We've got steel mills asking for a machine that tags bundles of bar, because nobody wants people climbing over them with a welding gun. I'd like a floor-standing six-axis robot arm with the tagging tool already on it: it fetches a printed tag, 50 by 84 mm, finds a bar's end and welds the tag on with a headed stud (4 by 12 mm, 9 mm head). The cell has a stud welder and air at 6 bar. The stud needs at least 100 N behind it. Think 400 arms a year, at about €16,000 each to build, without the controller.

The arm must carry 10 kg at the flange, tool included, with its centre up to 100 mm in front of the flange and 50 mm off its axis. Reach is 1,925 mm to the wrist's centre, all the way round with no dead angle. I want 170°/s or more on the three main axes, 320°/s on the wrist's, and positions that repeat within 0.1 mm. The main axes need hard stops that hold against their drives' full torque. Keep it under 300 kg with stand, tool and hoses, as the moving crew's hoist ends there. The halls are dusty and wet, 0 to 45 °C, so IP65. It runs from our existing cabinet: 200 V three-phase, 5.6 kVA, six servo outputs. The floor plates take four M16 anchors on 220 by 90 mm, and the tool flange has to be ISO 9409-1-50-4-M6, so that customers can fit their own tools.

We're a casting and machining business. There's no budget for hard tooling on this one, and we can't grind gear flanks.

---

**Loads at full stretch**

The reach divides into 150 mm from the turning axis to the shoulder, 770 mm of lower arm, and 1,005 mm from elbow to wrist. The flange sits 95 mm beyond the wrist.

I estimate 31 kg for the lower arm, 28.6 kg for the elbow with its motors, 13.4 kg for the forearm and 2.5 kg for the wrist's end. With everything level, J2 holds 9.81 × (31 × 0.385 + 28.6 × 0.77 + 13.4 × 1.37 + 2.5 × 1.775 + 10 × 1.97) = 750 N m. J3 holds about 220 N m. J1 lifts no weight, but turns about 118 kg m².

**No balancer, no parallel link**

A 3.7 kW motor of 11.9 N m through 111:1 gives 11.9 × 111 × 0.8 = 1,060 N m at J2, so a balancer isn't needed. Its brake holds 16 × 111 = 1,780 N m. A parallel link would bring J3's 5.6 kg motor down to the shoulder, but would save only 5.6 × 9.81 × 0.77 = 42 N m, for extra pivots and a narrower range.

J3 gets 4.1 × 126 × 0.8 = 410 N m. J1 gets 6.4 × 122.5 × 0.8 = 630 N m, and its 1,880 N m peak reaches full speed in about 0.2 s.

The lower arm stands beside the column on the reducers' own bearings. An arm forked round the column would need a second bearing where J2's motor sits. The forearm's axis runs 120 mm above the elbow's; with no offset, J3's motor would run into the wrist motors behind the forearm's gear case.

Repeatability decides the reducers. Three arc minutes of play, as in a common planetary unit, is 1.7 mm at 1,925 mm. I buy cycloidal reducers for J1 to J3 and strain wave ones for the wrist.

**A full circle with cables inside**

J1's reducer is hollow, so its motor stands behind the axis and drives a centre gear. Two bundles pass through a 53 mm liner and twist over about 525 mm between clamps. Cables outside the column would wind round it.

A fixed stop would cost the width of lug and block: (30 + 28) / 158 rad = 21°. Instead the column's lug pushes a sliding dog 37 mm along a rod, up to a polyurethane buffer, which allows ±180° and stops 3° later. Peak torque makes 12 kN there. It acts 40 mm above the dog's 24.8 mm rod and bends it to about 230 MPa, so the rod is quenched and tempered 42CrMo4.

**Wrist motors behind the elbow**

Motors in the wrist would put two more 1.7 kg units a metre out, and take their wires across J4's ±270°. All three 400 W motors therefore sit behind the elbow. J4 turns the forearm through a spur pair. J5 runs through a 28 mm tube shaft and J6 through a 12 mm shaft inside it; mitre gears and belts take both along the fork's cheeks.

The inner shaft, 796 mm long with a 7 mm bore, would whirl at about 2,600 rpm (π/2 × 3.47 mm × 5,100 m/s / 796² mm²), but it has to run at 5,100. A bearing halfway steadies it in the outer shaft.

The payload's centre lies 201 mm from J5: 20 N m, against 33 rated there and 60 on J4. J6 sees 5 N m against 17.

From 0 to 45 °C the aluminium forearm outgrows its steel shafts by about 0.3 mm, so both slide in the wrist with 1 mm of float.

**Iron below, aluminium above**

Plinth, base and column are ductile iron: stiff, cheap, and no motor has to lift them. The links above are A356-T6, at little over a third of iron's density, which keeps J2's motor small and the total under 300 kg. All are sand cast. At 400 a year, every €40,000 of die would add €100 to an arm in the first year. Sand asks for draft, 3 mm of stock on machined faces, and openings that hold the cores.

The lower arm is a box with 10 mm walls. At its narrow end, 150 by 72 mm, even J2's whole 2,690 N m peak gives about 20 MPa. Where the forearm's tube begins, 81 mm outside and 70 inside, J3's 1,020 N m peak gives 44 MPa. Sand-cast A356-T6 yields at about 165 MPa, but fatigue at the sharp corner where the tube begins has still to be worked out.

**Gears without a grinder**

Gears are hobbed or milled from 42CrMo4, induction hardened, and lapped in pairs. The coarse pairs sit ahead of the reducers, which divide their play: 0.1 mm at the centre gear's 100 mm radius, through 36.75:1, is 0.05 mm at the wrist.

**The welding head**

A 16 mm air cylinder gives 201 mm² × 0.6 MPa = 120 N forward and 90 N back, over 10 mm. It pushes a brass plunger with a slit chuck for the stud's head; two suction cups hold the tag. The push acts 241 mm from J5, which makes 29 N m against the 33 rated there; a 20 mm cylinder would make 45. The tool's weight can add 5 N m at 10 kg and 50 mm off the axis, which would exceed the rated 33, though not J5's 51 N m peak, so its real moment must be worked out before release. A phenolic guide and an acetal insulator keep the current out of the frame, and a phenolic block keeps it out of the arm. Most of the head is sawn and drilled bar, which needs only jigs.

**The outside hose**

Welding lead, air and camera cables leave the column in one conduit, climb the lower arm, and pass two holders on a rod above the forearm. A loop then drops to a stay behind the camera. It stands out to the side, so that it swings over the tool. The four upper motors have their own cable from column to elbow.

The elbow's hood, the motor guard and the connector box are laser-cut, folded steel. Shafts and bearing cartridges are ground where bearings sit.

**Assembly and service**

The column, with J1's reducer fitted, goes onto the base. J2's drive, lower arm, elbow, forearm and wrist follow. The J4 and J5 motors come off together on their plate; J6's motor draws its shaft out behind. Gear rooms have grease ports, and each axis is zeroed by a gauge in two reamed holes. The encoders' backup cells sit behind the connector box's cover. Four M12 threads in the base take lifting eyes.

**Check against the brief**

Three changes required below aren't in the model yet: it still has the stops sized for peak torque, with the castings behind them, the folded connector box, and a hose that bends too tightly at the ends of the ranges.

- Payload: rated torque is enough at full stretch, with estimated masses; the load on the reducers' bearings is for their suppliers to confirm, and the arm is to be tested.
- Reach: met, 150 + 770 + 1,005 = 1,925 mm. Full circle: met, ±180°.
- Speed: 190, 205 and 210°/s on the main axes, 400, 360 and 610 on the wrist's. The motors then turn at 3,800 to 5,100 rpm, above their rated speeds; to be tested hot.
- Repeatability: not shown. J1's gear play can take 0.05 of the 0.1 mm, and one arc minute in its reducer would be 0.56 mm. The suppliers' figures for lost motion have to be added up, and the arm tested.
- Stud force: 120 N before friction, to be tested. Fetching the tag: to be tested. Finding the bar's end: to be tested with the camera.
- Stops: sized for peak torque, to be tested; J3's buffer is crushed by it. A halt from full speed is missed: they don't absorb such a crash, which on J1 carries ½ × 118 × 3.32² = 650 J. The stops then deform, and castings and reducer need inspection. Before release, the stops of J1 to J3 and the castings behind them must be sized for their axes' crash energy, plus that of the spinning gears and rotors and the motors' push, and proved to halt the loaded arm from full speed, which may add weight.
- Mass: met by estimate, 268 kg as drawn; to be checked again with the stronger stops and the new enclosure.
- IP65: missed at the connector box, which is only splash-proof; to be tested on the joints. A bought metal enclosure rated IP65, with cable entries to match, must replace the folded box before release; it will probably cost more and may need another bracket. Its size has still to be chosen, and with it the places of the sockets, air unions and battery board, and the lengths of their leads.
- 0 to 45 °C: shaft growth is covered; grease and motor heat are to be tested.
- Cabinet: voltage and number of outputs fit. The outputs' currents must be checked against the motors', 16 A on J2 and three times that at peak. The motors add up to 8.2 kW against 5.6 kVA, so they can't all give rated power together; the cycle's draw has to be worked out, its moves staggered if that is too high, and the cycle tested.
- Floor: the pattern fits. An estimated 5,200 N m of tilt puts about 10 kN on the worst anchor, to be tested.
- Flange: met, with four M6 on a 50 mm circle, a 31.5 mm recess and a 6 mm pin hole.
- Cost: not costed; the arm must be priced against the €16,000 before release. Sand patterns, no balancer, one motor type for the wrist, and bar and sheet parts serve it.

The hose is the other weak spot. With rod and tool on, the cell must keep J3 within 113° backward, less when J2 leans far back, and J5 within ±110°. At the ends of the ranges the conduit bends tighter than it should, and is a wearing part. This stays open: its lengths and clamps must change, or the ranges shrink, until it keeps its maker's bending radius.

design.py (build123d, millimetres) builds the pieces and their assembly, and ends with product, the parts list, where each made piece names the folder of its shop programs. Its other words: bodies: what moves as one, the first standing still; joins: how the copies of a body hold; joints: a tree, each at 0 in the pose drawn; stops: copies that meet at the end of a range; couples: gears, screws, belts and cables; order: each copy with the way it comes from, and how far; show: about six seconds of the product at work; stands: false if it is held, hung or bolted down; mounted: what a wall, door or bench holds; yearly: how many are made in a year; spec: the ratings, loads, sizes and flows of such a product; drives: what moves each axis; tools: tool points with their payload; harnesses: wires and cables with their ends, holds and runs, cut to length. Part 1 of 6:

FILE: design.py
"""Six-axis industrial robot arm, 10 kg at 1,925 mm, with its hose pack and a stud-welding tool for tags."""

import math
from functools import cache
from types import SimpleNamespace as Sizes
from typing import NamedTuple

from build123d import *


FRONT, REAR, FAR, NEAR, UP, DOWN = (1, 0, 0), (-1, 0, 0), (0, 1, 0), (0, -1, 0), (0, 0, 1), (0, 0, -1)
ABOVE = (Align.CENTER, Align.CENTER, Align.MIN)

# ISO metric screws: pitch, clearance hole, counterbore; heads of ISO 4762 and ISO 7380 (across, high, socket)
THREAD_PITCH = {3: 0.5, 4: 0.7, 5: 0.8, 6: 1, 8: 1.25, 10: 1.5, 12: 1.75, 16: 2, 32: 1.5}
CLEARANCE = {3: 3.4, 4: 4.5, 5: 5.5, 6: 6.6, 8: 9, 10: 11, 12: 13.5, 16: 17.5}
COUNTERBORE = {3: 6.5, 4: 8, 5: 10, 6: 11, 8: 15, 10: 18, 12: 22}
CAP_HEAD = {3: (5.5, 3, 2.5), 4: (7, 4, 3), 5: (8.5, 5, 4), 6: (10, 6, 5), 8: (13, 8, 6), 10: (16, 10, 8), 12: (18, 12, 10), 16: (24, 16, 14)}
BUTTON_HEAD = {3: (5.7, 1.65, 2), 4: (7.6, 2.2, 2.5), 5: (9.5, 2.75, 3), 6: (10.5, 3.3, 4)}
FLANGED_HEAD = {4: 9.4, 5: 11.8}  # ISO 7380-2
CLINCH_NUT = {4: (5.4, 7.9, 2), 5: (6.4, 8.7, 2), 6: (8.7, 11, 4)}  # self-clinching: shank, body, high
WASHERS = {6: (6.4, 12, 1.6), 8: (8.4, 16, 1.6), 10: (10.5, 20, 2), 16: (17, 30, 3)}  # ISO 7089
LOCK_WASHER = (6.4, 11, 0.7)  # DIN 6798, M6
STOCK, DRAFT, BLEND, LEAD_IN = 3, 1.5, 4, 0.5  # on castings: machining stock, draft in degrees, inside radius; chamfer of every seat
SLOPE = math.tan(math.radians(DRAFT))
FIT, SLIP, GLUE_GAP, FLAT_DEEP = 0.02, 0.04, 0.08, 0.8  # seats are H7: FIT comes off a spigot, SLIP off a shaft that slides
RUBBER, GASKET, FOAM, FOAM_GAP, FOAM_WIDE = 1, 0.8, 3, 2, 10  # rubber sheet and foam, free and fitted
WIDE_BEND = 1.5  # inner radius of bends in S355, in thicknesses
CORD, THIN_CORD, FINE_CORD, CORNER_CORD, SQUEEZED, GROOVE_WIDE, CORNER_GLAND = 2.5, 2, 1.5, 1, 0.8, 1.35, 1.35  # O-rings; a groove's depth and width and a corner's chamfer, in cords
SET_SCREW, PORT_SCREW, DRAIN_SCREW = (5, 6), (6, 6), (8, 8)
SPUR_BACKLASH = 0.05  # off each gear. Spur and mitre pairs are lapped together after hardening, as their flanks can't be ground here
GAUGE_HOLE = (4, 7)  # each axis is zeroed by a gauge that enters a reamed hole in each of its two links


def facing(way, x=0, y=0, z=0):
    """The plane through a point that looks along an axis."""
    return Plane((x, y, z), x_dir=FAR if way[0] else FRONT, z_dir=way)


def polar(radius, angle, centre=(0, 0)):
    return centre[0] + radius * math.cos(math.radians(angle)), centre[1] + radius * math.sin(math.radians(angle))


def ring(circle, count, first=0):
    return [polar(circle / 2, first + 360 * k / count) for k in range(count)]


def pair(pitch, y=0):
    return [(-pitch / 2, y), (pitch / 2, y)]


def grid(wide, high):
    return pair(wide, -high / 2) + pair(wide, high / 2)


class Cut(NamedTuple):
    """Round machined features. face and sink clear what stands above the plane; seat, lead-in, pocket, drill, blind, ream, tap and tap through go below it."""
    kind: str
    on: Plane
    d: float
    depth: float
    spots: list = [(0, 0)]


class Bolts(NamedTuple):
    """A screwed joint: the plane under the heads, the pattern, the screws, and the length that they clamp."""
    seat: Plane
    spots: list
    size: int
    length: int
    grip: float
    standard: str = "ISO4762"
    washer: bool = False

    def at(self, place):
        return self._replace(seat=Plane(place * self.seat.location))

    def holes(self, beyond=0):
        return Cut("drill", self.seat, CLEARANCE[self.size], self.grip + beyond, self.spots)

    def sinks(self, height):
        if self.washer:
            _, d, thick = WASHERS[self.size]
            return Cut("sink", self.seat.offset(-thick), d + 1, height, self.spots)
        return Cut("sink", self.seat, COUNTERBORE[self.size], height, self.spots)

    def threads(self, through=0):
        blind = self.length - self.grip + 2 * THREAD_PITCH[self.size]
        return Cut("tap through" if through else "tap", self.seat.offset(-self.grip), self.size, through or blind, self.spots)

    def nut_holes(self, sheet):
        return Cut("drill", self.seat.offset(-self.grip), CLINCH_NUT[self.size][0], sheet, self.spots)


CENTRE = [(0, 0)]

# ---- Axes and pose
J2_OUT, J2_HIGH, ARM_LENGTH, ELBOW_RISE, FOREARM_LENGTH, FLANGE_REACH = 150, 465, 770, 120, 998, 95
SWIVEL, LEAN, FOLD, TWIST = -15, 9, 113.5, 22
BEND = 180 - LEAN - FOLD  # J5 holds the tool plumb
BASE = Rot(0, 0, -SWIVEL)
COLUMN = Location()
LOWER = Pos(J2_OUT, 0, J2_HIGH) * Rot(0, LEAN, 0)
ELBOW = LOWER * Pos(0, 0, ARM_LENGTH) * Rot(0, FOLD - 90, 0) * Pos(0, 0, ELBOW_RISE)  # x along the forearm
WRIST = ELBOW * Pos(FOREARM_LENGTH, 0, 0)
HAND = WRIST * Rot(0, BEND, 0)
TOOL = Pos((HAND * Pos(FLANGE_REACH, 0, 0)).position) * Rot(0, 0, TWIST)

J1_MOTOR = Sizes(frame=100, pilot=95, nose=4, shaft=19, reach=55, key=6, rotor=54, stator=130, brake=45, brake_d=100, cap=38, cap_d=76,
                 bolts=Bolts(facing(DOWN, z=-10), ring(115, 4, 45), 8, 20, 10), end=Bolts(facing(UP, z=58), CENTRE, 6, 16, 3))
J2_MOTOR = Sizes(frame=130, pilot=110, nose=4, shaft=24, reach=45, key=8, rotor=80, stator=96, brake=32, brake_d=100, cap=26, cap_d=62,
                 bolts=Bolts(facing(DOWN, z=-10), ring(145, 4, 45), 8, 20, 10), end=Bolts(facing(UP, z=70), CENTRE, 8, 40, 25))
J3_MOTOR = Sizes(frame=100, pilot=95, nose=4, shaft=19, reach=55, key=6, rotor=54, stator=90, brake=36, brake_d=100, cap=34, cap_d=76,
                 bolts=J1_MOTOR.bolts, end=Bolts(facing(UP, z=68), CENTRE, 6, 25, 13))
WRIST_MOTOR = Sizes(frame=60, pilot=50, nose=3, shaft=14, reach=30, key=5, rotor=32, stator=64, brake=28, brake_d=60, cap=20, cap_d=52,
                    bolts=Bolts(facing(DOWN, z=-7), ring(70, 4, 45), 5, 16, 7), end=None)
MOTOR = Sizes(shoulder=6, wall=8, air=0.5, tail=10, socket_out=17, socket_long=20, power_d=26, signal_d=16, plug_off=11, plug=(12, 16, 3))

# ---- Cycloidal reducers: the case's face at z = 0, the output toward +z. Widths and screw patterns are estimates, for the supplier to confirm
HUB_ANGLES = [90 + 120 * group + 20 * (k - 1.5) for group in range(3) for k in range(4)]  # three groups of four, between the crankshafts
J1_REDUCER = Sizes(flange=250, thick=23, body=210, pilot=22, barrel=42, carrier=196, face=48, spigot=140, hub=104, bore=70, top=32,
                   case=Bolts(facing(UP, z=23), ring(233, 14, 90), 10, 40, 23), output=Bolts(facing(UP, z=70), ring(172, 12, 15), 12, 40, 22))
J2_REDUCER = Sizes(flange=244, thick=20, body=204, pilot=14, barrel=35, carrier=188, face=40, spigot=130, hub=40, motor=33,
                   case=Bolts(facing(UP, z=20), ring(226, 12, 15), 10, 35, 20),
                   output=Bolts(facing(UP, z=62), [polar(82, a) for a in HUB_ANGLES], 10, 40, 22, washer=True))
J3_REDUCER = Sizes(flange=159, thick=18, body=130, pilot=24, barrel=22, carrier=118, face=27, spigot=76, hub=40, motor=46,
                   case=Bolts(facing(UP, z=18), ring(145, 16), 6, 30, 18),
                   output=Bolts(facing(UP, z=47), [polar(51, -a) for a in HUB_ANGLES], 8, 35, 20, washer=True))
CYCLOID = Sizes(spigot=4, play=0.05, pin_ring=4, pin_wide=14, groove=(2, 3.4), groove_at=-10, sun=26)

# ---- Strain wave reducers, laid out and to be confirmed likewise
J4_REDUCER = Sizes(body=114, long=24, race=104, pilot=66, nose=4, flange=142, face=56, recess=118, shaft=52, bore=36, tail=24, cam=(78, 15, 24), rings=(96, 121),
                   case=Bolts(facing(DOWN, z=-16), ring(80, 12, 15), 6, 25, 16), output=Bolts(facing(UP, z=68), ring(132, 12, 15), 5, 20, 12))
J5_REDUCER = Sizes(body=70, long=17, flange=88, thick=6, rim=50, face=20, journal=17, cam=(46, 1, 7), ring=67.5, ring_at=4,
                   case=Bolts(facing(DOWN, z=-3), ring(80, 8, 22.5), 3, 10, 3), output=Bolts(facing(UP, z=26), ring(28, 6, 30), 5, 12, 6))
J6_REDUCER = Sizes(body=70, long=26, pilot=57, nose=2, mouth=54.5, rim=52, face=30, bore=14, cam=(48, 1, 7),
                   case=Bolts(facing(UP, z=23), ring(64, 8, 22.5), 3, 30, 23), output=Bolts(facing(UP, z=36), ring(43, 8, 22.5), 4, 12, 6))

# ---- Ball bearings and lip seals: bore, outside, width
B6000, B6900, B6805, B6806, B6808, B6815 = (10, 26, 8), (10, 22, 6), (25, 37, 7), (30, 42, 7), (40, 52, 7), (75, 95, 10)
STEADY = (12, 20.3, 4)  # a 6701 in a soft polyurethane tyre, which the outer shaft's drawn bore squeezes
RING_GRIP, SEAT_GRIP = 0.01, 0.01  # a k5 journal is so much over its ring's bore, an M6 seat so much under its outside
SLEEVE_SEAL, INPUT_SEAL, HUB_SEAL, TRUNNION_SEAL = (65, 85, 10), (40, 55, 8), (38, 50, 7), (40, 52, 5)
SEAL_CONE = (3, 4)  # DIN 3760's lead-in for a lip: off the diameter, long

# ---- Base, bolted on a plinth that holds the cables' bend
PLINTH = Sizes(high=116, wall=11, floor=16, post=(100, 84), opening=(120, 250, 30), anchors=grid(220, 90), anchor_d=18, spot=36, tooling=grid(160, 170), tooling_d=8, recess=(14, 13))
FOOT = Sizes(wide=330, deep=310, corner=16, top=146, seat=156, pocket=42, dowels=[(142, -100), (-142, 100)], dowel=(12, 30), slot=4,
             eyes=grid(276, 160), eye=12, eye_deep=22, eye_spot=26)  # the folded arm is lifted by four swivel eyes
FOOT_BOLTS = Bolts(facing(UP, z=FOOT.seat + WASHERS[16][2]), grid(258, 254), 16, 65, FOOT.seat + WASHERS[16][2] - PLINTH.high, washer=True)
TIER = Sizes(low=(320, 298, 16), high=(308, 286, 46), top=202)  # wide, deep, corner
DRUM = Sizes(d=280, top=214, room=236, deck=170, ceiling=146, skirt_d=256)
NOSE = Sizes(wide=204, face=-215, top=232, back=-136, step=(-184, 209), wall=12, passage=146, floor=122, roof=160, port=66, port_z=156)
# J1's stop: the column's lug pushes a dog along a rod into a buffer, 3 degrees past each limit
J1_STOP = Sizes(y=-162, z=190, trough=(164, 38, 8), floor=171, rod=24.8, hole=25, screws=pair(184), dog=(28, 36, 2), dog_top=237, buffer=(31, 34, 6),
                lug=(30, 26, 4), lug_z=236, lug_out=172)
DOG_TRAVEL = (J1_STOP.trough[0] - J1_STOP.dog[0]) / 2 - J1_STOP.buffer[0]
J1_FACE = DRUM.deck + J1_REDUCER.face
J1_MOUNT = facing(DOWN, z=J1_FACE).location
SLEEVE = Sizes(d=SLEEVE_SEAL[0], bore=58, flange=86, thick=4, foot=160, top=298, tail=(62, 1.4), groove=67.4)
LINER = Sizes(bore=53, grip=0.1, collar=(62, 2), low=DRUM.ceiling - 2)
J1_DRAIN = facing(FAR, y=148.5, z=156)
SLEEVE_BOLTS = Bolts(facing(UP, z=SLEEVE.foot + SLEEVE.thick), ring(76, 4, 45), 4, 12, SLEEVE.thick)
EARTH_BOLT = Bolts(facing(DOWN, -40, -40, DRUM.ceiling - 7), CENTRE, 6, 12, 1 + LOCK_WASHER[2])  # over a ring terminal 1 thick

# ---- Column
TURRET = Sizes(d=280, top=286, edge=10, ceiling=271, boss_d=116, boss_top=296, lip=(72, 3))
CHEEK = Sizes(face=-92, back=-60, web=-78, d=290, boss_d=206, edge=7, rear=[(-35, 590), (-72, 515), (-92, 410), (-102, 262)], foot=(104, 262), chin=-55,
              stem_x=-35, rib=16, rib_x=96, rib_top=372, rib_out=80)
PEDESTAL = Sizes(long=128, wide=136, low=240, top=330, corner=18, pit=74)
J1_GEARS = Sizes(module=2.5, wheel=80, pinion=24, low=254, wide=14, hub=40, shoulder=80, spigot=76, bore=68)
J1_MOTOR_X = -J1_GEARS.module * (J1_GEARS.wheel + J1_GEARS.pinion) / 2
J1_MOTOR_MOUNT = facing(DOWN, J1_MOTOR_X, 0, PEDESTAL.top).location * Rot(0, 0, 180)
J1_BEARING_Z = TURRET.ceiling + 1
CENTRE_GEAR_BOLTS = Bolts(facing(UP, z=J1_FACE + J1_REDUCER.top + 12), ring(92, 6), 5, 20, 12)
END_WASHER = (6.6, 22, 2)  # DIN 440
J2_MOUNT = facing(NEAR, J2_OUT, CHEEK.face, J2_HIGH).location
J2_OUTPUT = facing(NEAR, y=CHEEK.face).location
J2_MOTOR_MOUNT = J2_MOUNT * Pos(0, 0, -J2_REDUCER.motor) * Rot(0, 0, 180)
# J2's stop: a striker cast on the arm meets a buffer in front of a lug, 2.5 degrees past each limit. Pairs of sizes: along the radius, across it
J2_STOP = Sizes(striker=(32, 44), striker_at=142, striker_high=33, contacts=((-67.5, -1), (197.5, 1)), buffer=(30, 40), buffer_at=139, high=24, lug=(30, 34), lug_at=137,
                lug_high=21, root=-12, corner=4, gauge_at=134)
J2_BUFFERS = [J2_MOUNT * Rot(0, 0, angle) * Pos(J2_STOP.buffer_at, side * (J2_STOP.striker[1] + J2_STOP.buffer[1]) / 2, STOCK) * Rot(0, 0, 90 - 90 * side) for angle, side in J2_STOP.contacts]
J2_LUGS = [J2_MOUNT * Rot(0, 0, angle) * Pos(J2_STOP.lug_at, side * ((J2_STOP.striker[1] + J2_STOP.lug[1]) / 2 + J2_STOP.buffer[1]), STOCK) for angle, side in J2_STOP.contacts]
BUFFER_BOLT = Bolts(facing(UP, z=J2_STOP.high), [(0, 8)], 6, 35, J2_STOP.high, "ISO7380")
GUARD = Sizes(thick=4, rear=-224, front=-112, low=292, top=556, deep=124)
GUARD_BOLTS = Bolts(facing(NEAR, -146, -PEDESTAL.wide / 2 - GUARD.thick, 309), grid(44, 18), 6, 12, GUARD.thick, "ISO7380")
COLUMN_ACCESSORY = Bolts(facing(NEAR, -56, CHEEK.face - 1, 506), CENTRE, 8, 8, 0)
J1_PLUG = Bolts(facing(FAR, y=TURRET.d / 2 - 2, z=260), CENTRE, 8, 10, 0)
J2_PLUG = Bolts(facing(FAR, J2_OUT, CHEEK.face + J2_REDUCER.motor, J2_HIGH + 84), CENTRE, 8, 10, 0)

# ---- Lower arm. Rows: along the arm, rear, front, outer face, inner face, outer corner
ARM_ROWS = [(15, -104, 104, -190, -127, 26), (140, -108, 92, -203, -127, 30), (265, -103, 84, -201, -116, 30), (390, -93, 79, -192, -106, 28),
            (515, -84, 75, -182, -101, 26), (640, -77, 73, -172, -100, 22), (762, -71, 71, -160, -100, 14)]
ARM = Sizes(parting=-142, corner=10, wall=10, hollow=112, windows=(265, 515), window_d=50, window_seat=(-118, -103), cap=(58, 2, 6), rib=0.9)
SHOULDER_HUB = Sizes(z=0, d=220, faced=224, face=CHEEK.face - J2_REDUCER.face, rim=-182, boss_d=128, boss=-194, trough=32, way=90, room=(96, -178), port=0)
J3_FACE = -71
ELBOW_HUB = Sizes(z=ARM_LENGTH, d=152, faced=300, face=J3_FACE - J3_REDUCER.face, rim=-154, boss_d=70, boss=-163, trough=26, way=-90, room=(44, -146), port=10)
J3_OUTPUT = facing(NEAR, 0, J3_FACE, ARM_LENGTH).location
STRIKER = facing(FAR, 0, SHOULDER_HUB.face, J2_STOP.striker_at)
J3_STOP = Sizes(d=30, pin=18, deep=28, high=11.5, head=(21, 2), sunk=1.5, radius=124, angle=-61.5, ear=33)
ELBOW_STOP = J3_OUTPUT * Pos(*polar(J3_STOP.radius, J3_STOP.angle), J3_REDUCER.face) * Rot(180, 0, 0)
HUB_PLUGS = [Bolts(facing(NEAR, 0, hub.boss, hub.z + hub.port), CENTRE, 8, 10, 0) for hub in (ELBOW_HUB, SHOULDER_HUB)]  # grease outlets
ARM_PADS = [facing(NEAR, 12, -205, 150), facing(NEAR, 6, -174, 668)]  # for the hose clamps
ARM_PAD = Sizes(wide=70, high=32, deep=16, corner=8)
ACCESSORY_BOLTS = [Bolts(facing(NEAR, x, y, z), CENTRE, 8, 8, 0) for x, y, z in ((46, -193, 355), (48, -176, 575), (-42, -175, 585), (62, -200.5, 150), (-34, -201, 183))]

# ---- Elbow, x along the forearm's axis
CASE_ROWS = [(56, 116, 80, 22), (96, 116, 80, 40), (120, 106, 80, 56), (143, 80, 79, 48)]  # along, top, half width, far corners
GEAR_CASE = Sizes(rear=52, front=140, half=80, parting=-56, floor=88, room=47, pinion_room=(32, 38), skirt=146)
BARREL = Sizes(d=172, back=-50, boss_d=134, web=[(20, -150), (66, -168), (132, -72), (132, -53), (4, -53)], web_back=-27)
# The neck from barrel to gear case carries the whole forearm: its crotch is rounded, and its web blends into the case round a chamfered heel
NECK = Sizes(crotch=14, heel=14, blend=8, sunk=0.5)
LUG = Sizes(face=-96, root=94, flanks=((20.5, 146), (49.5, 156)), tip=(137, -22), rim=9, floor=-77, corner=7,  # its flanks stop J3, 2 degrees past each limit
            foot=19, pocket_corner=4)  # the rim thickens to its foot on the pocket's floor
J3_MOUNT = facing(NEAR, 0, J3_FACE, -ELBOW_RISE).location
J3_MOTOR_MOUNT = J3_MOUNT * Pos(0, 0, -J3_REDUCER.motor) * Rot(0, 0, 180)
AXIS = facing(FRONT).location  # for round pieces on the forearm's axis
J4_FACE = GEAR_CASE.floor + J4_REDUCER.case.grip
J4_MOUNT = facing(FRONT, J4_FACE).location
SHROUD = Sizes(side=158, corner=48, front=182, edge=7, lip=4, mouth=125, first=39)  # carries the housing's square front over J4's reducer, up to the forearm's cone
SHROUD_BOLTS = Bolts(facing(UP, z=SHROUD.front), [polar(81, 90 * k + side * SHROUD.first) for k in range(4) for side in (-1, 1)], 5, 50, SHROUD.front - GEAR_CASE.front, "ISO7380")
PLATE = Sizes(thick=10, corner=20, outline=[(-78, 114), (-78, 8), (-36, -44), (20, -62), (78, -62), (78, 114)], dowels=[(-24, 106), (70, -42)], dowel=(5, 16))
PLATE_X = GEAR_CASE.rear - PLATE.thick
PLATE_SPOTS = [(66, 12), (-70, 24), (0, 106), (-40, -52)]
PLATE_BOLTS = Bolts(Plane((PLATE_X + 5.5, 0, 0), NEAR, REAR), PLATE_SPOTS, 5, 16, 4.5)
SPURS = Sizes(module=1, wheel=84, pinion=56, j5_wheel=72, j5_pinion=68, wide=8, j5_x=54, j4_x=68, hub=28, screw_at=15)  # J4's pinion passes clear of J5's wheel
PINION_LONG = SPURS.j4_x + SPURS.wide - SPURS.j5_x
J4_SIDE, J5_SIDE = 120, 65
SPUR_CENTRES = SPURS.module * (SPURS.wheel + SPURS.pinion) / 2
LANTERN = Sizes(long=58, pilot=46, bore=41, corner=4)
J4_MOTOR_MOUNT, J5_MOTOR_MOUNT = (AXIS * Pos(*polar(SPUR_CENTRES, side), PLATE_X) for side in (J4_SIDE, J5_SIDE))
J6_MOTOR_MOUNT = AXIS * Pos(0, 0, PLATE_X - LANTERN.long)
J6_MOTOR_BOLTS = WRIST_MOTOR.bolts._replace(length=75, grip=WRIST_MOTOR.bolts.grip + LANTERN.long)
J4_WHEEL_BOLTS = Bolts(facing(DOWN, z=SPURS.j4_x), ring(45, 6), 3, 20, J4_FACE - J4_REDUCER.tail - SPURS.j4_x)
J5_WHEEL = Sizes(start=32, screw_at=37, cone_at=42, nose=28.5)
COUPLING = Sizes(d=28, start=0, step=14.5, end=30, screw_at=7, pin=(4, 28), pin_at=22)
END_FLOAT = 1  # both long shafts slide in the wrist's gears as the forearm warms
J3_PLUG = Bolts(facing(FAR, 58, J3_FACE + J3_REDUCER.motor, -ELBOW_RISE), CENTRE, 8, 10, 0)
GEAR_PLUGS = [Bolts(facing(FAR, 72, GEAR_CASE.half - 5, z), CENTRE, 8, 10, 0) for z in (-10, 61)]  # grease inlet and outlet
ELBOW_ACCESSORY = Bolts(facing(FAR, 112, GEAR_CASE.half - 2, 40), CENTRE, 8, 8, 0)
ELBOW_BOSS = (24, 46)
COVER = Sizes(outline=[(-72, 101), (-72, 24), (-35, -42), (72, -44), (72, 101)], corner=20, end=-146, rake=(30, 30), edge=6, wall=4, flange=6, seat=(50, 8, 1.5),
              ribs=(30, 80), rib=(16, -54))  # rake: from this height, by this angle
# Behind and below its cup the cover steps out twice, for the J6 motor's leads and down to J3's hub: side view, middle and width
COVER_STEPS = [([(-110, 27), (-161, 27), (-176, 0), (-176, -32), (-110, -32)], 20, 88),
               ([(-34, 8), (-136, 8), (-158, -16), (-162, -42), (-126, -98), (-94, -96), (-70, -56), (-34, -34)], -32, 72)]
COVER_X = PLATE_X - GASKET
COVER_BOLTS = Bolts(Plane((COVER_X - COVER.flange, 0, 0), NEAR, REAR), [(46, 107.5), (-46, 107.5), (-20, -53), (-60, -53)], 5, 25, COVER.flange + GASKET + PLATE.thick)
HOOD = Sizes(thick=5, deep=80, outline=[(-52, 221.5), (130, 221.5), (130, 122), (92, 112), (46, -14), (-40, -14), (-96, 4), (-132, 26), (-98, 84), (-86, 112), (-64, 126)])
HOOD_BOLTS = Bolts(facing(NEAR, y=-GEAR_CASE.half - HOOD.thick), [(68, COVER.ribs[1]), *[(-42, z) for z in COVER.ribs]], 6, 16, HOOD.thick, "ISO7380")
ROD = Sizes(side=20, wide=25, start=-50, end=704, y=-48, z=HOOD.outline[0][1] + (1 + WIDE_BEND) * HOOD.thick, holders=(205, 672))
ROD_BOLTS = Bolts(facing(UP, 42, ROD.y, ROD.z + ROD.side), pair(150), 6, 30, ROD.side, "ISO7380")
HOLDER = Sizes(high=52, tilt=11, ring=66, bore=44, mouth=58, long=44, insert=(34, 44.1, 8), foot=(64, 24, 16), stalk=22, bolt=Bolts(facing(DOWN, z=-ROD.side), pair(44), 6, 35, ROD.side, "ISO7380"))
HOLDERS = [Pos(x, ROD.y, ROD.z + ROD.side) * Rot(0, 0, turn) for x, turn in zip(ROD.holders, (0, 180))]

# ---- Forearm: (radius, along the axis) of its skin and of its core
FOREARM_START, COLLAR_X, COLLAR_D = J4_FACE + J4_REDUCER.face, -187, 106
FOREARM_END = FOREARM_LENGTH + COLLAR_X
FOREARM = Sizes(flange=144, spigot=3.5, nose=8, skin=[(60.5, 186), (47, 268), (40.5, 277), (35, 640), (35, 776), (COLLAR_D / 2, 803)],
                core=[(54, 186), (41, 262), (35, 276), (29.5, 640), (29.5, 780), (18, 800)], flats=(41, 24), turn=45)
WRIST_BOLTS = Bolts(facing(REAR, COLLAR_X - 8), [polar(47, FOREARM.turn + 90 * k + side) for k in range(4) for side in (-9, 9)], 6, 20, 8)  # a pair over each flat

# ---- Wrist. Rows: from the middle plane, radius at J5, radius at the cross shafts
WRIST_ROWS = [(0, 70, 49), (25, 66, 46), (49, 54, 37)]
CAP_ROWS = [(0, 56, 38), (9, 50, 35), (17, 40.5, 30), (24, 26, 23)]
CAP = Sizes(room=(45.5, 29.5), room_high=8, belt_room=20, belt_high=19.5, idler_room=31, idler_high=17.5, boss=(50, 2), post=11,
            lip=3, rebate=24, play=0.3)  # lip and posts land on the cheek, and the gasket lies in a rebate between them
FORK = Sizes(gap=38, face=46, play=2.5, sweep=145, apex=-135, collar=14, neck=45, core=34)
CAP_BOLTS = Bolts(facing(UP, z=22), [(-51, -7), (-100, -5)], 5, 30, 22, "ISO7380")  # on posts inside the belt's loop, with sealant under their heads
CAP_MOUNTS = [facing(way, y=way[1] * FORK.face).location for way in (NEAR, FAR)]
KNUCKLE = Sizes(ball=139, hub=74, rim=110, web=12, solid=48, near=-36, nose=54, room=42, recess=1.5, datum=16,  # the bending housing, a ball that shuts the fork
                ring=44)  # an O-ring on J5's output face shuts its gear room
J5_MOUNT = facing(NEAR, y=FORK.face).location
J6_MOUNT = facing(FRONT, KNUCKLE.nose).location
J6_OUTPUT = facing(DOWN, z=FLANGE_REACH - KNUCKLE.nose).location

# Wrist drive: sizes along each shaft count from the apex of its mitre pair
MITRE = Sizes(module=2, small=12, large=18, wide={12: 5, 18: 6}, addendum=1.6, dedendum=2, backlash=0.04, back=2)  # the mesh is set by DIN 988 shims behind the collars
STUB = Sizes(d=B6900[0], collar=13, shoulder=21, flat=4, flat_from=50, end=60.5, screw_at=61, screw=(5, 10))
TAIL = Sizes(d=8, end=68, pin_at=62, pin=(3, 12))  # of the inner mitre shaft
CARTRIDGE = Sizes(d=B6808[0], flange=56, end=50, waist=19)
CARTRIDGE_BOLTS = Bolts(facing(UP, z=CARTRIDGE.end), ring(48, 4, 45), 3, 10, CARTRIDGE.end - FORK.face)
CARTRIDGES = [facing(FAR, FORK.apex).location, facing(NEAR, FORK.apex).location, facing(NEAR).location]  # J5 root, J6 root, trunnion
PULLEY = Sizes(teeth=20, d=30.7, flange=36, hub=13.5, start=53.2, end=64, groove=3.2, belt=(54, 63, 1.7))  # HTD 5M, belt 375 x 9
IDLER = Sizes(at=(FORK.apex / 2, 12), foot=14, throw=1.5, tommy=(3, 4))  # turning its post sets the belt's length by 0.8 each way
IDLER_TOP = PULLEY.belt[0] + B6000[2]
IDLER_BOLT = Bolts(facing(UP, IDLER.throw, 0, IDLER_TOP), CENTRE, 4, 22, IDLER_TOP - FORK.face, "ISO7380-2")
IDLERS = [facing(way).location * Pos(*IDLER.at) for way in (FAR, NEAR)]
DRIVE_AXIS = facing(REAR, FORK.apex).location
APEX_X = FOREARM_LENGTH + FORK.apex
DRIVE_MITRE = Sizes(journal=FORK.apex - COLLAR_X - FOREARM.nose - 2 * B6806[2], floor=52, slot_from=58, end=78)
OUTER_SHAFT = Sizes(d=28, bore=20, shaft=B6805[0], key=5, key_high=3, key_long=14, key_at=(48, APEX_X - 67))  # low keys DIN 6885-3
# With the steady bearing halfway, the two shafts whirl at about 6,400 rpm, a quarter over their top speed
INNER_SHAFT = Sizes(d=STEADY[0], bore=7, rear=15, slot_play=0.05, steady_at=410)
TOOL_FLANGE = Sizes(d=63, recess=31.5, deep=6, pin=(6, 14), pin_at=(25, 0), pin_out=3.5, spigot=3)  # ISO 9409-1-50-4-M6

GREASE_PORTS = Sizes(body=[facing(way, FORK.apex - 6, 0, way[2] * 49.5) for way in (UP, DOWN)], hand=[facing(way, z=way[2] * KNUCKLE.ball / 2) for way in (UP, DOWN)], bore=4, sunk=1.5)

ADAPTER = Sizes(d=84, thick=12, spigot=5, play=0.07)  # an e8 spigot, which leaves the dowel room
ADAPTER_BOLTS = Bolts(facing(DOWN, z=-5), ring(50, 4, 45), 6, 12, 5)
POST = Sizes(wide=20, deep=66, low=-54, slot=(16.2, 5))
POST_BOLTS = Bolts(facing(UP, z=-7), [(0, -22), (0, 22)], 6, 16, 5)
BLOCK = Sizes(wide=104, deep=76, low=-117, corner=8, boss=44, step=14, sill=10, blend=9)
BLOCK_BOLTS = Bolts(facing(DOWN, z=POST.low - 28), [(0, -9), (0, 9)], 6, 40, 28, washer=True)
# The welding head: an air cylinder drives the plunger and its stud across the gap onto the bar
GUN = Sizes(wide=98, high=45, side=6, floor=5, front=-42, back=38, axis=-146, stroke=10, stud=(4, 12, 9, 3), pip=(0.7, 0.6))
GUN_LOW, GUN_Z = BLOCK.low - GUN.high, BLOCK.low - GUN.high / 2
GUIDE = Sizes(front=-36, back=-14, passage=(-28, -134), pin=(6, 40), pin_at=(36, -150))
PLUNGER = Sizes(d=12, long=42, stud=(5, 16), rear_stud=(5, 25), rod_stud=(4, 12), screwed=8)
CHUCK = Sizes(long=32, pinch=0.1, relief=(8, 22), slit=(2, 20))  # four jaws, which hold the stud's head with about 15 N each
CONTACT = Sizes(start=-10, end=44, high=20, thick=10, lead_x=23, lead_d=6.5, screw=(5, 10), bite=2, key_hole=8)  # the bore takes a 16 mm2 ferrule, DIN 46228-1
LEAD_BUSH = Sizes(bore=13, grip=0.1, collar=(19, 1.5))  # keeps the welding lead off the cylinder's plate
INSULATOR = Sizes(d=14, long=26)
CYLINDER = Sizes(side=29, long=45, bore=16, rod=8, out=5, cap=14, piston=10, plate=12, hole=16, ports=(13, 35))  # compact series after ISO 21287
PLUNGER_Y = GUIDE.back + GUN.stroke
CYLINDER_Y = PLUNGER_Y + CONTACT.thick + INSULATOR.long + CYLINDER.out
PLUNGER_AXIS, CYLINDER_MOUNT = (facing(NEAR, 0, y, GUN.axis).location for y in (PLUNGER_Y, CYLINDER_Y))
CYLINDER_BOLTS = Bolts(facing(UP, z=CYLINDER.plate), grid(18, 18), 4, 20, CYLINDER.plate)
GUN_BOLTS = Bolts(facing(DOWN, z=GUN_LOW - GUN.floor), pair(28, 19) + pair(72, CYLINDER.plate / 2 - CYLINDER_Y), 5, 60, GUN.high + GUN.floor)
SIDE_BOLTS = Bolts(facing(FRONT, GUN.wide / 2 + GUN.side, 0, GUN_Z), [(-20, 0), (CYLINDER_Y - CYLINDER.plate / 2, 0)], 5, 12, GUN.side, "ISO7380")
GUN_SIDES = [Pos(0, 0, GUN_Z) * Rot(0, turn, 0) * Pos(0, 0, -GUN_Z) for turn in (0, 180)]
SILL_BOLTS = Bolts(facing(UP, 0, -32, BLOCK.low + BLOCK.sill), pair(50), 4, 16, BLOCK.sill)
AIR_PORT = Bolts(Plane.XY, CENTRE, 5, 4, 0)
PUSH_IN = Sizes(d=11, long=18, socket=13, way=2.5, hex=(10, 4))
EJECTOR = Sizes(long=48, exhaust=(3, 16), on=facing(FAR, -CONTACT.lead_x, GUIDE.back, GUIDE.passage[1]))
TAG = Sizes(wide=50, high=84, thick=0.5, hole=20)
CUP = Sizes(d=12, deep=4, stem=6, bore=2.5, hex=(8, 4), thread=Bolts(facing(NEAR, 0, GUIDE.front, GUIDE.passage[1]), pair(34), 5, 6, 0))  # two hold the tag on the stud
BAR = Sizes(start=-18, end=98, z=-38, high=16, thick=10)
BAR_Y = POST.deep / 2 - POST.slot[1]
BAR_BOLTS = Bolts(facing(FAR, 0, BAR_Y + BAR.thick, BAR.z), pair(10), 4, 20, BAR.thick)
CAMERA = Sizes(x=78, wide=50, deep=48, top=2, low=-58, lens=(26, 6))
STAY = Sizes(x=52, thick=4, high=24, leg=48, knee=104, clamp=(140, -60), dip=20, pad=(66, 26))  # carries the hose pack's last clamp behind the camera, low enough to swing clear of the wrist
CAMERA_BOLTS = Bolts(BAR_BOLTS.seat.offset(STAY.thick), [(CAMERA.x - 6, 0), (CAMERA.x + 12, 0)], 4, 20, BAR.thick + STAY.thick)
LAMP = Sizes(d=28, high=54, y=5, z=-88, foot=(4, 50, 16))
LAMP_BOLTS = Bolts(facing(FRONT, BLOCK.wide / 2 + LAMP.foot[0], LAMP.y, LAMP.z), pair(40), 4, 12, LAMP.foot[0])

# ---- Connector box and its bracket, on the base
BOX = Sizes(wide=210, high=146, deep=98, front=-465, low=234, thick=2, hole=56, hole_y=-412, lip=22, play=0.2)
BOX_Z = BOX.low + BOX.high / 2
BOX_FRONT = facing(NEAR, 0, BOX.front, BOX_Z)
CABLE_PLATE = Sizes(wide=196, low=117, top=228, thick=2, corner=8)
BRACKET = Sizes(wide=144, low=118, thick=3, front=-460, ear=28)
# The cylinder's two lines enter the bracket by elbows, pass a hand valve that shuts them off and vents the cylinder for changing the chuck, and leave it by flow controls
VALVE = Sizes(wide=48, high=70, thick=20, ports=[(8, -5), (8, -25)], stub=14, stem=(8, 5), stem_at=(6, 24), lever=(36, 14, 8), lean=-20,
              bolts=Bolts(facing(UP, z=20), [(-13, 18), (-13, -22)], 5, 25, 20, "ISO7380"))
VALVE_MOUNT = facing(NEAR, -44, BRACKET.front, 165).location
VALVE_OUTLETS = [Plane((-VALVE.wide / 2, 26, VALVE.thick / 2), FAR, REAR).location, Plane((-14, VALVE.high / 2, VALVE.thick / 2), UP, FAR).location]
FLOW_CONTROL = Sizes(d=14, long=22, knob=(9, 30), branch=(14, 22))
AIR_ELBOW = Sizes(high=20, branch=(13, 22), at=[Plane((BRACKET.wide / 2, y, z), DOWN, FRONT).location for y, z in ((-408, 178), (-388, 148))])
BRACKET_Y = NOSE.face - GASKET - CABLE_PLATE.thick
BRACKET_BOLTS = Bolts(facing(NEAR, 0, BRACKET_Y - BRACKET.thick, 174), grid(172, 70), 8, 20, NOSE.face - BRACKET_Y + BRACKET.thick)
BOX_BOLTS = Bolts(facing(DOWN, 0, BOX.hole_y, BOX.low - BRACKET.thick), grid(96, 52), 5, 8, BRACKET.thick)
LID_Y = BOX.front + BOX.deep + BOX.thick
LID_BOLTS = [Bolts(facing(way, way[0] * (BOX.wide / 2 + BOX.play + BOX.thick), LID_Y - 12, BOX_Z), [(0, -50), (0, 50)], 4, 8, BOX.thick + BOX.play, "ISO7380") for way in (FRONT, REAR)]
BOARD = Sizes(wide=150, high=64, thick=1.6, holes=grid(140, 54), hole=3.2, standoff=(4.2, 8), z=338,
              headers={"J1": (12, -36), "J2": (13, 2), "J3": (9, 44)}, header_y=18, cells=pair(64, -17), pegs=[(-23.25, 6), (23.25, -6)], peg=2.64)
BOARD_MOUNT = facing(NEAR, 0, LID_Y + BOX.thick - BOARD.standoff[1], BOARD.z).location
BOARD_BOLTS = Bolts(facing(UP, z=BOARD.thick), BOARD.holes, 3, 6, BOARD.thick, "ISO7380").at(BOARD_MOUNT)
SOCKET = Sizes(flange=(43, 93, 4), body=(43, 73), high=20, hood=44, cutout=(35, 65), insert=(34, 64, 12), gland=(28, 20), at=[(14, -8), (74, -8)],
               lever=[(8, 6), (56, 12), (56, 24), (36, 24), (31, 35), (19, 35)], lever_wide=(45, 49), grip=50, pivot=(8, 57), pivots=pair(34, 13),
               bolts=Bolts(facing(UP, z=4), grid(32, 83), 4, 10, 4))  # heavy-duty size 10 B
SOCKETS = [BOX_FRONT.location * Pos(*at) for at in SOCKET.at]
UNION = Sizes(thread=10, pitch=1, hex=14, out=14, long=16, bore=6, nut=(16, 5), at=[(-80, 18), (-80, -12), (-52, -12), (-80, -42), (-52, -42)])
UNIONS = [BOX_FRONT.location * Pos(*at) for at in UNION.at]
AIR_LINES = ("ejector", "advance", "return")  # in the first three unions
GLAND = Sizes(thread=32, pitch=1.5, hex=41, out=26, long=10, bore=34, throat=26, nut=(38, 6), insert=(12, 27.6, 8))
GLAND_MOUNT = facing(FRONT, BOX.wide / 2, -420, 284).location
GROMMET = Sizes(bores=[(-11, 17), (11, 17)], lip=64, thick=3, squeeze=0.4)
EARTH_STUD = Sizes(thread=4, long=12, nut=(7, 3.2), washer=(4.3, 8, 0.5), terminal=0.8)
EARTH_STUDS = [facing(FAR, -40, BOX.front, BOX_Z + 50).location, facing(NEAR, -80, LID_Y + BOX.thick, BOX_Z - 30).location]

# ---- Block clamps: bores along y, standing on z = 0; and the angle brackets that carry them
HOSE_CLAMP = Sizes(wide=60, long=24, high=42, centre=21, bores=[(0, 34)], bolts=Bolts(facing(UP, z=32), pair(47), 5, 40, 32))
CABLE_CLAMP = Sizes(wide=42, long=16, high=26, centre=13, bores=[(0, 14)], bolts=Bolts(facing(UP, z=19), pair(30), 4, 25, 19))
ENTRY_CLAMP_BORE, ENTRY_INSERT = 17, (10.2, 17.8, 6)  # the bundle grows thinner at each axis
TWIN_CLAMP = Sizes(wide=70, long=20, high=52, centre=38, bores=[(-11, 17.5), (11, 17.5)], bolts=Bolts(facing(UP, z=44), pair(56), 5, 50, 44))
ANGLE = Sizes(thick=5, foot=33, bolts=Bolts(facing(UP, 0, 23, 5), pair(26), 6, 12, 5))
BASE_ANGLE = Sizes(clamp=TWIN_CLAMP, wide=70, high=84, reach=72, turn=180, place=Plane((0, TWIN_CLAMP.centre, DRUM.ceiling), REAR, DOWN).location)
MAST = Sizes(clamp=HOSE_CLAMP, wide=60, high=184, reach=170, turn=0, place=Plane((0, 116, TURRET.top), REAR, UP).location)
MAST_CLAMP = MAST.place * facing(NEAR, z=82).location  # where the elbow's cable leaves the column
# The cable tower shuts J1's bore, and lets the loose wires twist over 500 mm of its axis
TOWER = Sizes(d=70, wall=2, foot=108, thick=4, top=575, cap=74, clamp_z=600, ear=39)
TOWER_FOOT = facing(UP, z=TURRET.boss_top + GASKET)
TOWER_BOLTS = Bolts(TOWER_FOOT.offset(TOWER.thick), grid(90, 36), 4, 12, TOWER.thick + GASKET)
TOWER_CLAMP = facing(NEAR, 0, TWIN_CLAMP.centre, TOWER.clamp_z).location
HOSE_PORT = facing(NEAR, 64, CHEEK.face - 1, 306)
ENTRY_CLAMP = Plane((PLATE_X, 70, -12), UP, REAR).location
TOOL_CLAMP = facing(FRONT, STAY.x + STAY.thick, *STAY.clamp).location * Rot(0, 0, -90 - STAY.dip)


# ======== Features that many pieces share

def steps(start, *stages):
    """Half-section points of a stepped round: (diameter, up to) in turn from start."""
    points = []
    for d, end in stages:
        points += [(d / 2, start), (d / 2, end)]
        start = end
    return points


def spin(outside, inside=None, edge=LEAD_IN, on=Plane.XY, mode=Mode.ADD):
    """Revolves the section between two rising lines of (radius, height), with its square outer corners chamfered."""
    inside = inside or [(0, outside[0][1]), (0, outside[-1][1])]
    corners, points = [Vector(p) for p in outside + inside[::-1]], []
    for before, here, after in zip(corners[-1:] + corners, corners, corners[1:] + corners[:1]):
        come, go = here - before, after - here
        if edge and here.X and come.normalized().cross(go.normalized()).Z > 0.99:
            size = min(edge, come.length / 3, go.length / 3)
            points += [here - come.normalized() * size, here + go.normalized() * size]
        else:
            points.append(here)
    with BuildSketch(Plane(on.location * Plane.XZ.location)) as half:
        Polygon(*points, align=None)
    revolve(half.sketch, Axis(on.origin, on.z_dir), mode=mode)


def outline(on, points, corner=0):
    with BuildSketch(on) as sketch:
        Polygon(*points, align=None)
        if corner:
            fillet(sketch.vertices(), corner)
    return sketch.sketch


def oblong(on, wide, high, corner=0, at=(0, 0)):
    with BuildSketch(on) as sketch:
        with Locations(at):
            RectangleRounded(wide, high, corner) if corner else Rectangle(wide, high)
    return sketch.sketch


def disc(on, d, spots=CENTRE):
    with BuildSketch(on) as sketch:
        with Locations(*spots):
            Circle(d / 2)
    return sketch.sketch


def hexagon(on, flats):
    with BuildSketch(on) as sketch:
        RegularPolygon(flats / 2, 6, major_radius=False)
    return sketch.sketch


def parted(on, x0, x1, y0, y1, parting, corner0, corner1):
    """A rounded section of a casting, widest at its parting line y = parting."""
    in0, in1 = (parting - y0) * SLOPE, (y1 - parting) * SLOPE
    with BuildSketch(on) as sketch:
        Polygon((x0 + in0, y0), (x1 - in0, y0), (x1, parting), (x1 - in1, y1), (x0 + in1, y1), (x0, parting), align=None)
        fillet(sketch.vertices().group_by(Axis.Y)[0], corner0)
        fillet(sketch.vertices().group_by(Axis.Y)[-1], corner1)
    return sketch.sketch


def teardrop(on, large, small):
    """The wrist's side view: a round about J5 and a smaller one about the cross shafts."""
    lean, rear = 90 + math.degrees(math.asin((large - small) / -FORK.apex)), (FORK.apex, 0)
    with BuildSketch(on) as sketch:
        with BuildLine():
            ThreePointArc(polar(large, -lean), (large, 0), polar(large, lean))
            Line(polar(large, lean), polar(small, lean, rear))
            ThreePointArc(polar(small, lean, rear), polar(small, 180, rear), polar(small, -lean, rear))
            Line(polar(small, -lean, rear), polar(large, -lean))
        make_face()
    return sketch.sketch


def boss(sketch, high, edge=0, draft=DRAFT):
    """A drafted pad with a rounded top edge, as a solid to add or take away."""
    way = sketch.faces()[0].normal_at()
    with BuildPart() as pad:
        extrude(sketch, high, taper=draft)
        if edge:
            fillet(pad.faces().sort_by(Axis((0, 0, 0), way))[-1].edges(), edge)
    return pad.part


def blend(casting, radius):
    """Rounds the inside corner that the last feature makes with a casting."""
    fillet(casting.edges(Select.NEW), radius)


def cutter(cut):
    """What one hole or seat takes away."""
    r, deep = cut.d / 2, cut.depth
    if cut.kind in ("face", "sink"):
        side = steps(0, (cut.d, deep))
    elif cut.kind == "seat":
        side = [(r, -deep), (r, -LEAD_IN), (r + LEAD_IN, 0)]
    elif cut.kind == "lead-in":
        side = [(r - LEAD_IN, -deep - LEAD_IN), (r + deep, 0)]
    elif cut.kind == "tap":
        pitch = THREAD_PITCH[cut.d]
        side = steps(-deep - 2 * pitch, (cut.d - pitch, -deep), (cut.d, 0))
    else:
        side = steps(-deep, (cut.d, 0))
    with BuildPart() as tool:
        spin(side, edge=0)
    return tool.part


def machine(*cuts):
    for cut in cuts:
        tool = cutter(cut)
        with Locations(*[cut.on.location * Pos(*spot) for spot in cut.spots]):
            add(tool, mode=Mode.SUBTRACT)


def flange(on, a, b, high, thick, bend=1):
    """Bends a flange up from the edge a-b of a sheet that lies on the plane, left of that edge; bend is the inner radius in thicknesses."""
    outer = (1 + bend) * thick
    start, end = on.from_local_coords(a), on.from_local_coords(b)
    along = (end - start).normalized()
    with BuildSketch(Plane(end, along.cross(on.z_dir), -along)) as section:
        with Locations((0, outer)):
            Circle(outer)
            Circle(outer - thick, mode=Mode.SUBTRACT)
        Rectangle(outer, outer, align=Align.MIN, mode=Mode.INTERSECT)
        with Locations((outer - thick, outer)):
            Rectangle(thick, high - outer, align=Align.MIN)
    extrude(section.sketch, (end - start).length)


def half_tooth(module, count, radius, backlash):
    """Half the angle of a 20 degree involute tooth at a radius."""
    pitch, pressure = module * count / 2, math.radians(20)
    roll = math.acos(min(1, pitch * math.cos(pressure) / radius))
    return math.degrees((math.pi * module / 2 - backlash) / (2 * pitch) + math.tan(pressure) - pressure - math.tan(roll) + roll)


def cut_teeth(module, count, low, wide):
    """Cuts spur teeth into a blank, with a tooth on +x."""
    pitch = module * count / 2
    radii = (pitch - 1.25 * module, pitch, pitch + 1.1 * module)
    flank = [(r, 180 / count - half_tooth(module, count, r, SPUR_BACKLASH)) for r in radii]
    with BuildSketch() as gap:
        with BuildLine():
            left, right = (ThreePointArc(*[polar(r, side * a) for r, a in flank]) for side in (1, -1))
            Line(left @ 0, right @ 0)
            Line(left @ 1, right @ 1)
        make_face()
    with BuildSketch(facing(UP, z=low)) as gaps:
        with PolarLocations(0, count, 180 / count):
            add(gap.sketch)
    extrude(gaps.sketch, wide, dir=UP, mode=Mode.SUBTRACT)


def mitre_point(count, height, share=1):
    """(radius, distance from the apex) at a height over the pitch cone; share is 1 at the heel."""
    pitch, lift = MITRE.module * count / 2, height / math.sqrt(2)
    return (pitch + lift) * share, (pitch - lift) * share


def mitre_toe(count):
    return 1 - MITRE.wide[count] * math.sqrt(2) / (MITRE.module * count)


def mitre_flank(count):
    """One side of a tooth gap at the heel, from root to past the tip, by Tredgold's back cone."""
    virtual = count * math.sqrt(2)
    pitch, points = MITRE.module * virtual / 2, []
    for height in (-MITRE.dedendum, -0.8, 0.5, MITRE.addendum + 0.5):
        r = pitch + height
        up, side = polar(r, 180 / virtual - half_tooth(MITRE.module, virtual, r, MITRE.backlash))
        radius, back = mitre_point(count, up - pitch)
        points.append(Vector(radius, side, back))
    return points


def mitre_head(count):
    """The blank's rim from the toe's root round to its back face."""
    toe, low = mitre_toe(count), -MITRE.dedendum - 0.5
    return [mitre_point(count, low, toe), mitre_point(count, MITRE.addendum, toe), mitre_point(count, MITRE.addendum), mitre_point(count, -MITRE.back * math.sqrt(2))]


def cut_mitre_teeth(count):
    """Cuts straight bevel teeth that run to the origin, with a gap on +x."""
    sections = []
    for share in (mitre_toe(count) - 0.05, 1.05):
        left = [p * share for p in mitre_flank(count)]
        right = [Vector(p.X, -p.Y, p.Z) for p in left]
        with BuildLine() as rim:
            ThreePointArc(*left[1:])
            Line(left[3], right[3])
            ThreePointArc(*right[1:])
            Polyline(right[1], right[0], left[0], left[1])
        sections.append(Face(rim.wire()))
    with BuildPart() as gap:
        loft(sections, ruled=True)
    with PolarLocations(0, count):
        add(gap.part, mode=Mode.SUBTRACT)


def key_top(motor):
    """How far a DIN 6885 key stands from the shaft's axis."""
    return motor.shaft / 2 + 0.4 * motor.key


def keyway_top(motor):
    return key_top(motor) + 0.3


def cut_keyway(motor, low, high):
    deep = keyway_top(motor)
    extrude(oblong(facing(UP, deep / 2, 0, low), deep, motor.key), high - low, mode=Mode.SUBTRACT)


def cut_flat(at, low, high):
    """A flat on the -x side of a shaft."""
    extrude(oblong(facing(REAR, -at, 0, (low + high) / 2), 4 * at, high - low), at, mode=Mode.SUBTRACT)


def cut_d_bore(low, high):
    with BuildSketch(facing(UP, z=low)) as bore:
        Circle(STUB.d / 2)
        with Locations((-STUB.flat - STUB.d / 2, 0)):
            Rectangle(STUB.d, STUB.d, mode=Mode.SUBTRACT)
    extrude(bore.sketch, high - low, mode=Mode.SUBTRACT)


def cut_face_groove(bore, cord, low, on=Plane.XY):
    high = low + SQUEEZED * cord
    spin(steps(low, (bore + 2 * GROOVE_WIDE * cord, high)), steps(low, (bore, high)), edge=0, on=on, mode=Mode.SUBTRACT)


def set_screw_hole(d, bore, z, size):
    return Cut("tap through", facing(REAR, -d / 2, 0, z), size, (d - bore) / 2 + 1)


def gauge_hole(way, x=0, y=0, z=0, deep=GAUGE_HOLE[1]):
    return Cut("ream", facing(way, x, y, z), GAUGE_HOLE[0], deep)


def port_holes(ports, deep):
    """Grease ports that set screws shut."""
    return [cut for on in ports for cut in (Cut("drill", on, GREASE_PORTS.bore, deep), Cut("tap", on, PORT_SCREW[0], PORT_SCREW[1] + 2 * GREASE_PORTS.sunk))]


def motor_seat(motor, mount, pad, gap=1):
    """Face, pilot and threads for a servomotor."""
    on = Plane(mount * Rot(180, 0, 0))
    return [Cut("face", on, pad, STOCK + 1), Cut("seat", on, motor.pilot, motor.nose + gap), motor.bolts.at(mount).threads()]


def clamp_place(angle):
    """Where an angle bracket carries its clamp."""
    return angle.place * facing(NEAR, z=angle.reach).location * Rot(0, 0, angle.turn)


# ======== Castings: the skin, the rooms that cores leave, and the machining

def plinth_room(on):
    """The plinth's inside, between the four posts that take the base's screws."""
    with BuildSketch(on) as sketch:
        Rectangle(FOOT.wide - 2 * PLINTH.wall, 2 * PLINTH.post[1])
        Rectangle(2 * PLINTH.post[0], FOOT.deep - 2 * PLINTH.wall)
        fillet(sketch.vertices(), FOOT.corner)
    return sketch.sketch


@cache
def plinth_casting():
    high = PLINTH.high + 2 * STOCK
    lean = high * SLOPE
    with BuildPart() as casting:
        add(boss(oblong(facing(UP, z=-STOCK), FOOT.wide + 2 * lean, FOOT.deep + 2 * lean, FOOT.corner + lean), high))
        add(boss(plinth_room(facing(DOWN, z=PLINTH.high + STOCK)), PLINTH.high + STOCK - PLINTH.floor, 2 * BLEND), mode=Mode.SUBTRACT)
        add(boss(oblong(facing(DOWN, z=PLINTH.floor), *PLINTH.opening), PLINTH.floor + STOCK), mode=Mode.SUBTRACT)
    return casting.part


PLINTH_TOP, BASE_SOLE = facing(UP, z=PLINTH.high), facing(UP, z=PLINTH.high - STOCK)
DOWEL_DEEP = FOOT.dowel[1] / 2 + 1

PLINTH_CUTS = Sizes(sole=Cut("face", facing(DOWN), 2 * FOOT.wide, STOCK),
                    top=[Cut("face", PLINTH_TOP, 2 * FOOT.wide, STOCK), Cut("sink", facing(UP, z=PLINTH.floor - 1), PLINTH.spot, STOCK, PLINTH.anchors), FOOT_BOLTS.threads(),
                         Cut("ream", PLINTH_TOP, FOOT.dowel[0], DOWEL_DEEP, FOOT.dowels)],
                    anchors=Cut("drill", facing(DOWN), PLINTH.anchor_d, PLINTH.floor, PLINTH.anchors),
                    tooling=[Cut("drill", facing(DOWN, z=-STOCK), PLINTH.tooling_d, PLINTH.floor + STOCK, PLINTH.tooling), Cut("blind", facing(DOWN, z=-STOCK), *PLINTH.recess, PLINTH.tooling)])


def make_plinth():
    with BuildPart() as plinth:
        add(plinth_casting())
        machine(PLINTH_CUTS.sole, *PLINTH_CUTS.top, PLINTH_CUTS.anchors, *PLINTH_CUTS.tooling)
        d, deep = PLINTH.recess
        with Locations(*[(x, y, deep - STOCK) for x, y in PLINTH.tooling]):
            Cone(d / 2, 0, 0.3 * d, align=(Align.CENTER, Align.CENTER, Align.MIN), mode=Mode.SUBTRACT)
    return plinth.part


@cache
def base_skin():
    with BuildPart() as skin:
        add(boss(oblong(BASE_SOLE, FOOT.wide, FOOT.deep, FOOT.corner), FOOT.top - BASE_SOLE.origin.Z, 3))
        with BuildPart() as tier:
            loft([oblong(facing(UP, z=FOOT.top - 1), *TIER.low), oblong(facing(UP, z=TIER.top), *TIER.high)], ruled=True)
            fillet(tier.edges().group_by(Axis.Z)[-1], 2)
        add(boss(disc(facing(UP, z=TIER.top - 1), DRUM.d), DRUM.top - TIER.top + 1, 3))
        for x, y in FOOT_BOLTS.spots:
            with BuildSketch(facing(DOWN, x, y, TIER.top), mode=Mode.PRIVATE) as pocket:
                SlotCenterPoint((0, -y / 4), (0, 0), FOOT.pocket)
            add(boss(pocket.sketch, TIER.top - FOOT.seat - 2, BLEND), mode=Mode.SUBTRACT)
        high = NOSE.top - BASE_SOLE.origin.Z
        lean = high * SLOPE
        front = NOSE.face - STOCK - lean
        with BuildPart() as nose:
            add(boss(oblong(BASE_SOLE, NOSE.wide + 2 * lean, NOSE.back + lean - front, 14, (0, (front + NOSE.back + lean) / 2)), high, 4))
            add(boss(oblong(facing(DOWN, z=NOSE.top), 2 * NOSE.wide, -2 * NOSE.step[0]), NOSE.top - NOSE.step[1], BLEND / 2), mode=Mode.SUBTRACT)
        long, wide, corner = J1_STOP.trough
        add(boss(oblong(facing(DOWN, 0, J1_STOP.y, DRUM.top), long - 2 * STOCK, wide - 2 * STOCK, corner), DRUM.top - J1_STOP.floor - STOCK, BLEND), mode=Mode.SUBTRACT)
        add(boss(disc(facing(DOWN, z=DRUM.top), DRUM.skirt_d + 3), DRUM.top - DRUM.deck + 2, 4), mode=Mode.SUBTRACT)
        add(boss(disc(facing(UP, z=DRUM.deck - STOCK), J1_REDUCER.carrier + 4), 2 * STOCK, draft=10))
    return skin.part


@cache
def base_room():
    with BuildPart() as room:
        add(boss(disc(BASE_SOLE, DRUM.room), DRUM.ceiling - BASE_SOLE.origin.Z, 2 * BLEND))
        extrude(disc(facing(UP, z=DRUM.ceiling), SLEEVE.bore - 2 * STOCK), DRUM.deck + STOCK - DRUM.ceiling)
        front, top = NOSE.face + NOSE.wall, NOSE.port_z + NOSE.port / 2 + 4
        sill, low = PLINTH.wall - FOOT.deep / 2, BASE_SOLE.origin.Z
        passage = [(front, NOSE.floor), (sill - 8, NOSE.floor), (sill, low), (-60, low), (-60, DRUM.ceiling - 4), (-126, DRUM.ceiling - 4), (-144, NOSE.roof),
                   (front + 14, NOSE.roof), (front + 8, top), (front, top)]
        extrude(outline(facing(FRONT), passage), NOSE.passage / 2, both=True)
        extrude(disc(facing(NEAR, 0, front, NOSE.port_z), NOSE.port), 2 * NOSE.wall)
        extrude(disc(EARTH_BOLT.threads().on.offset(2), COUNTERBORE[10]), -10, mode=Mode.SUBTRACT)
    return room.part


STOP_ROD = facing(FRONT, -NOSE.wide / 2, J1_STOP.y, J1_STOP.z)
FOOT_SLOT = Plane((*FOOT.dowels[1], PLINTH.high), (*FOOT.dowels[1], 0), UP)  # points to the other dowel, so that their distance may scatter
EYE_SEAT = facing(UP, z=TIER.top - 1)
BASE_CUTS = Sizes(
    sole=[Cut("face", facing(DOWN, z=PLINTH.high), 2 * FOOT.wide, STOCK), Cut("ream", facing(DOWN, z=PLINTH.high), FOOT.dowel[0], DOWEL_DEEP, [(x, -y) for x, y in FOOT.dowels[:1]])],
    below=[J1_REDUCER.output.at(J1_MOUNT).sinks(STOCK), Cut("sink", EARTH_BOLT.threads().on, COUNTERBORE[12], STOCK)],
    above=[Cut("face", facing(UP, z=DRUM.deck), J1_REDUCER.carrier + 8, STOCK), Cut("seat", facing(UP, z=DRUM.deck), J1_REDUCER.spigot, CYCLOID.spigot + SQUEEZED * CORD),
           Cut("seat", SLEEVE_BOLTS.seat, SLEEVE.flange, SLEEVE.thick), Cut("pocket", facing(UP, z=SLEEVE.foot), SLEEVE.groove, SQUEEZED * THIN_CORD),
           Cut("pocket", facing(UP, z=SLEEVE.foot), SLEEVE.bore, SLEEVE.foot - DRUM.ceiling + 1),
           Cut("drill", facing(UP, z=DRUM.deck), CLEARANCE[12], J1_REDUCER.output.grip, J1_REDUCER.output.spots), SLEEVE_BOLTS.threads(),
           Cut("sink", EYE_SEAT, FOOT.eye_spot, STOCK, FOOT.eyes)],
    nose=[Cut("face", facing(NEAR, 0, NOSE.face, NOSE.port_z), 1.7 * NOSE.wide, 10), BRACKET_BOLTS.threads()],
    jig=[FOOT_BOLTS.holes(), Cut("tap", EYE_SEAT, FOOT.eye, FOOT.eye_deep, FOOT.eyes), ANGLE.bolts.at(BASE_ANGLE.place).threads(), EARTH_BOLT.threads(), gauge_hole(FRONT, DRUM.d / 2, 0, TIER.top + 5),
         Cut("drill", STOP_ROD.offset(NOSE.wide + 2), J1_STOP.hole, NOSE.wide + 4), Cut("tap through", facing(UP, 0, J1_STOP.y, NOSE.step[1]), SET_SCREW[0], 8, J1_STOP.screws),
         Cut("tap", J1_DRAIN, DRAIN_SCREW[0], 12), Cut("blind", J1_DRAIN, 6.75, 90), Cut("blind", facing(UP, y=60, z=SLEEVE.foot + SLEEVE.thick), 5, 8)])
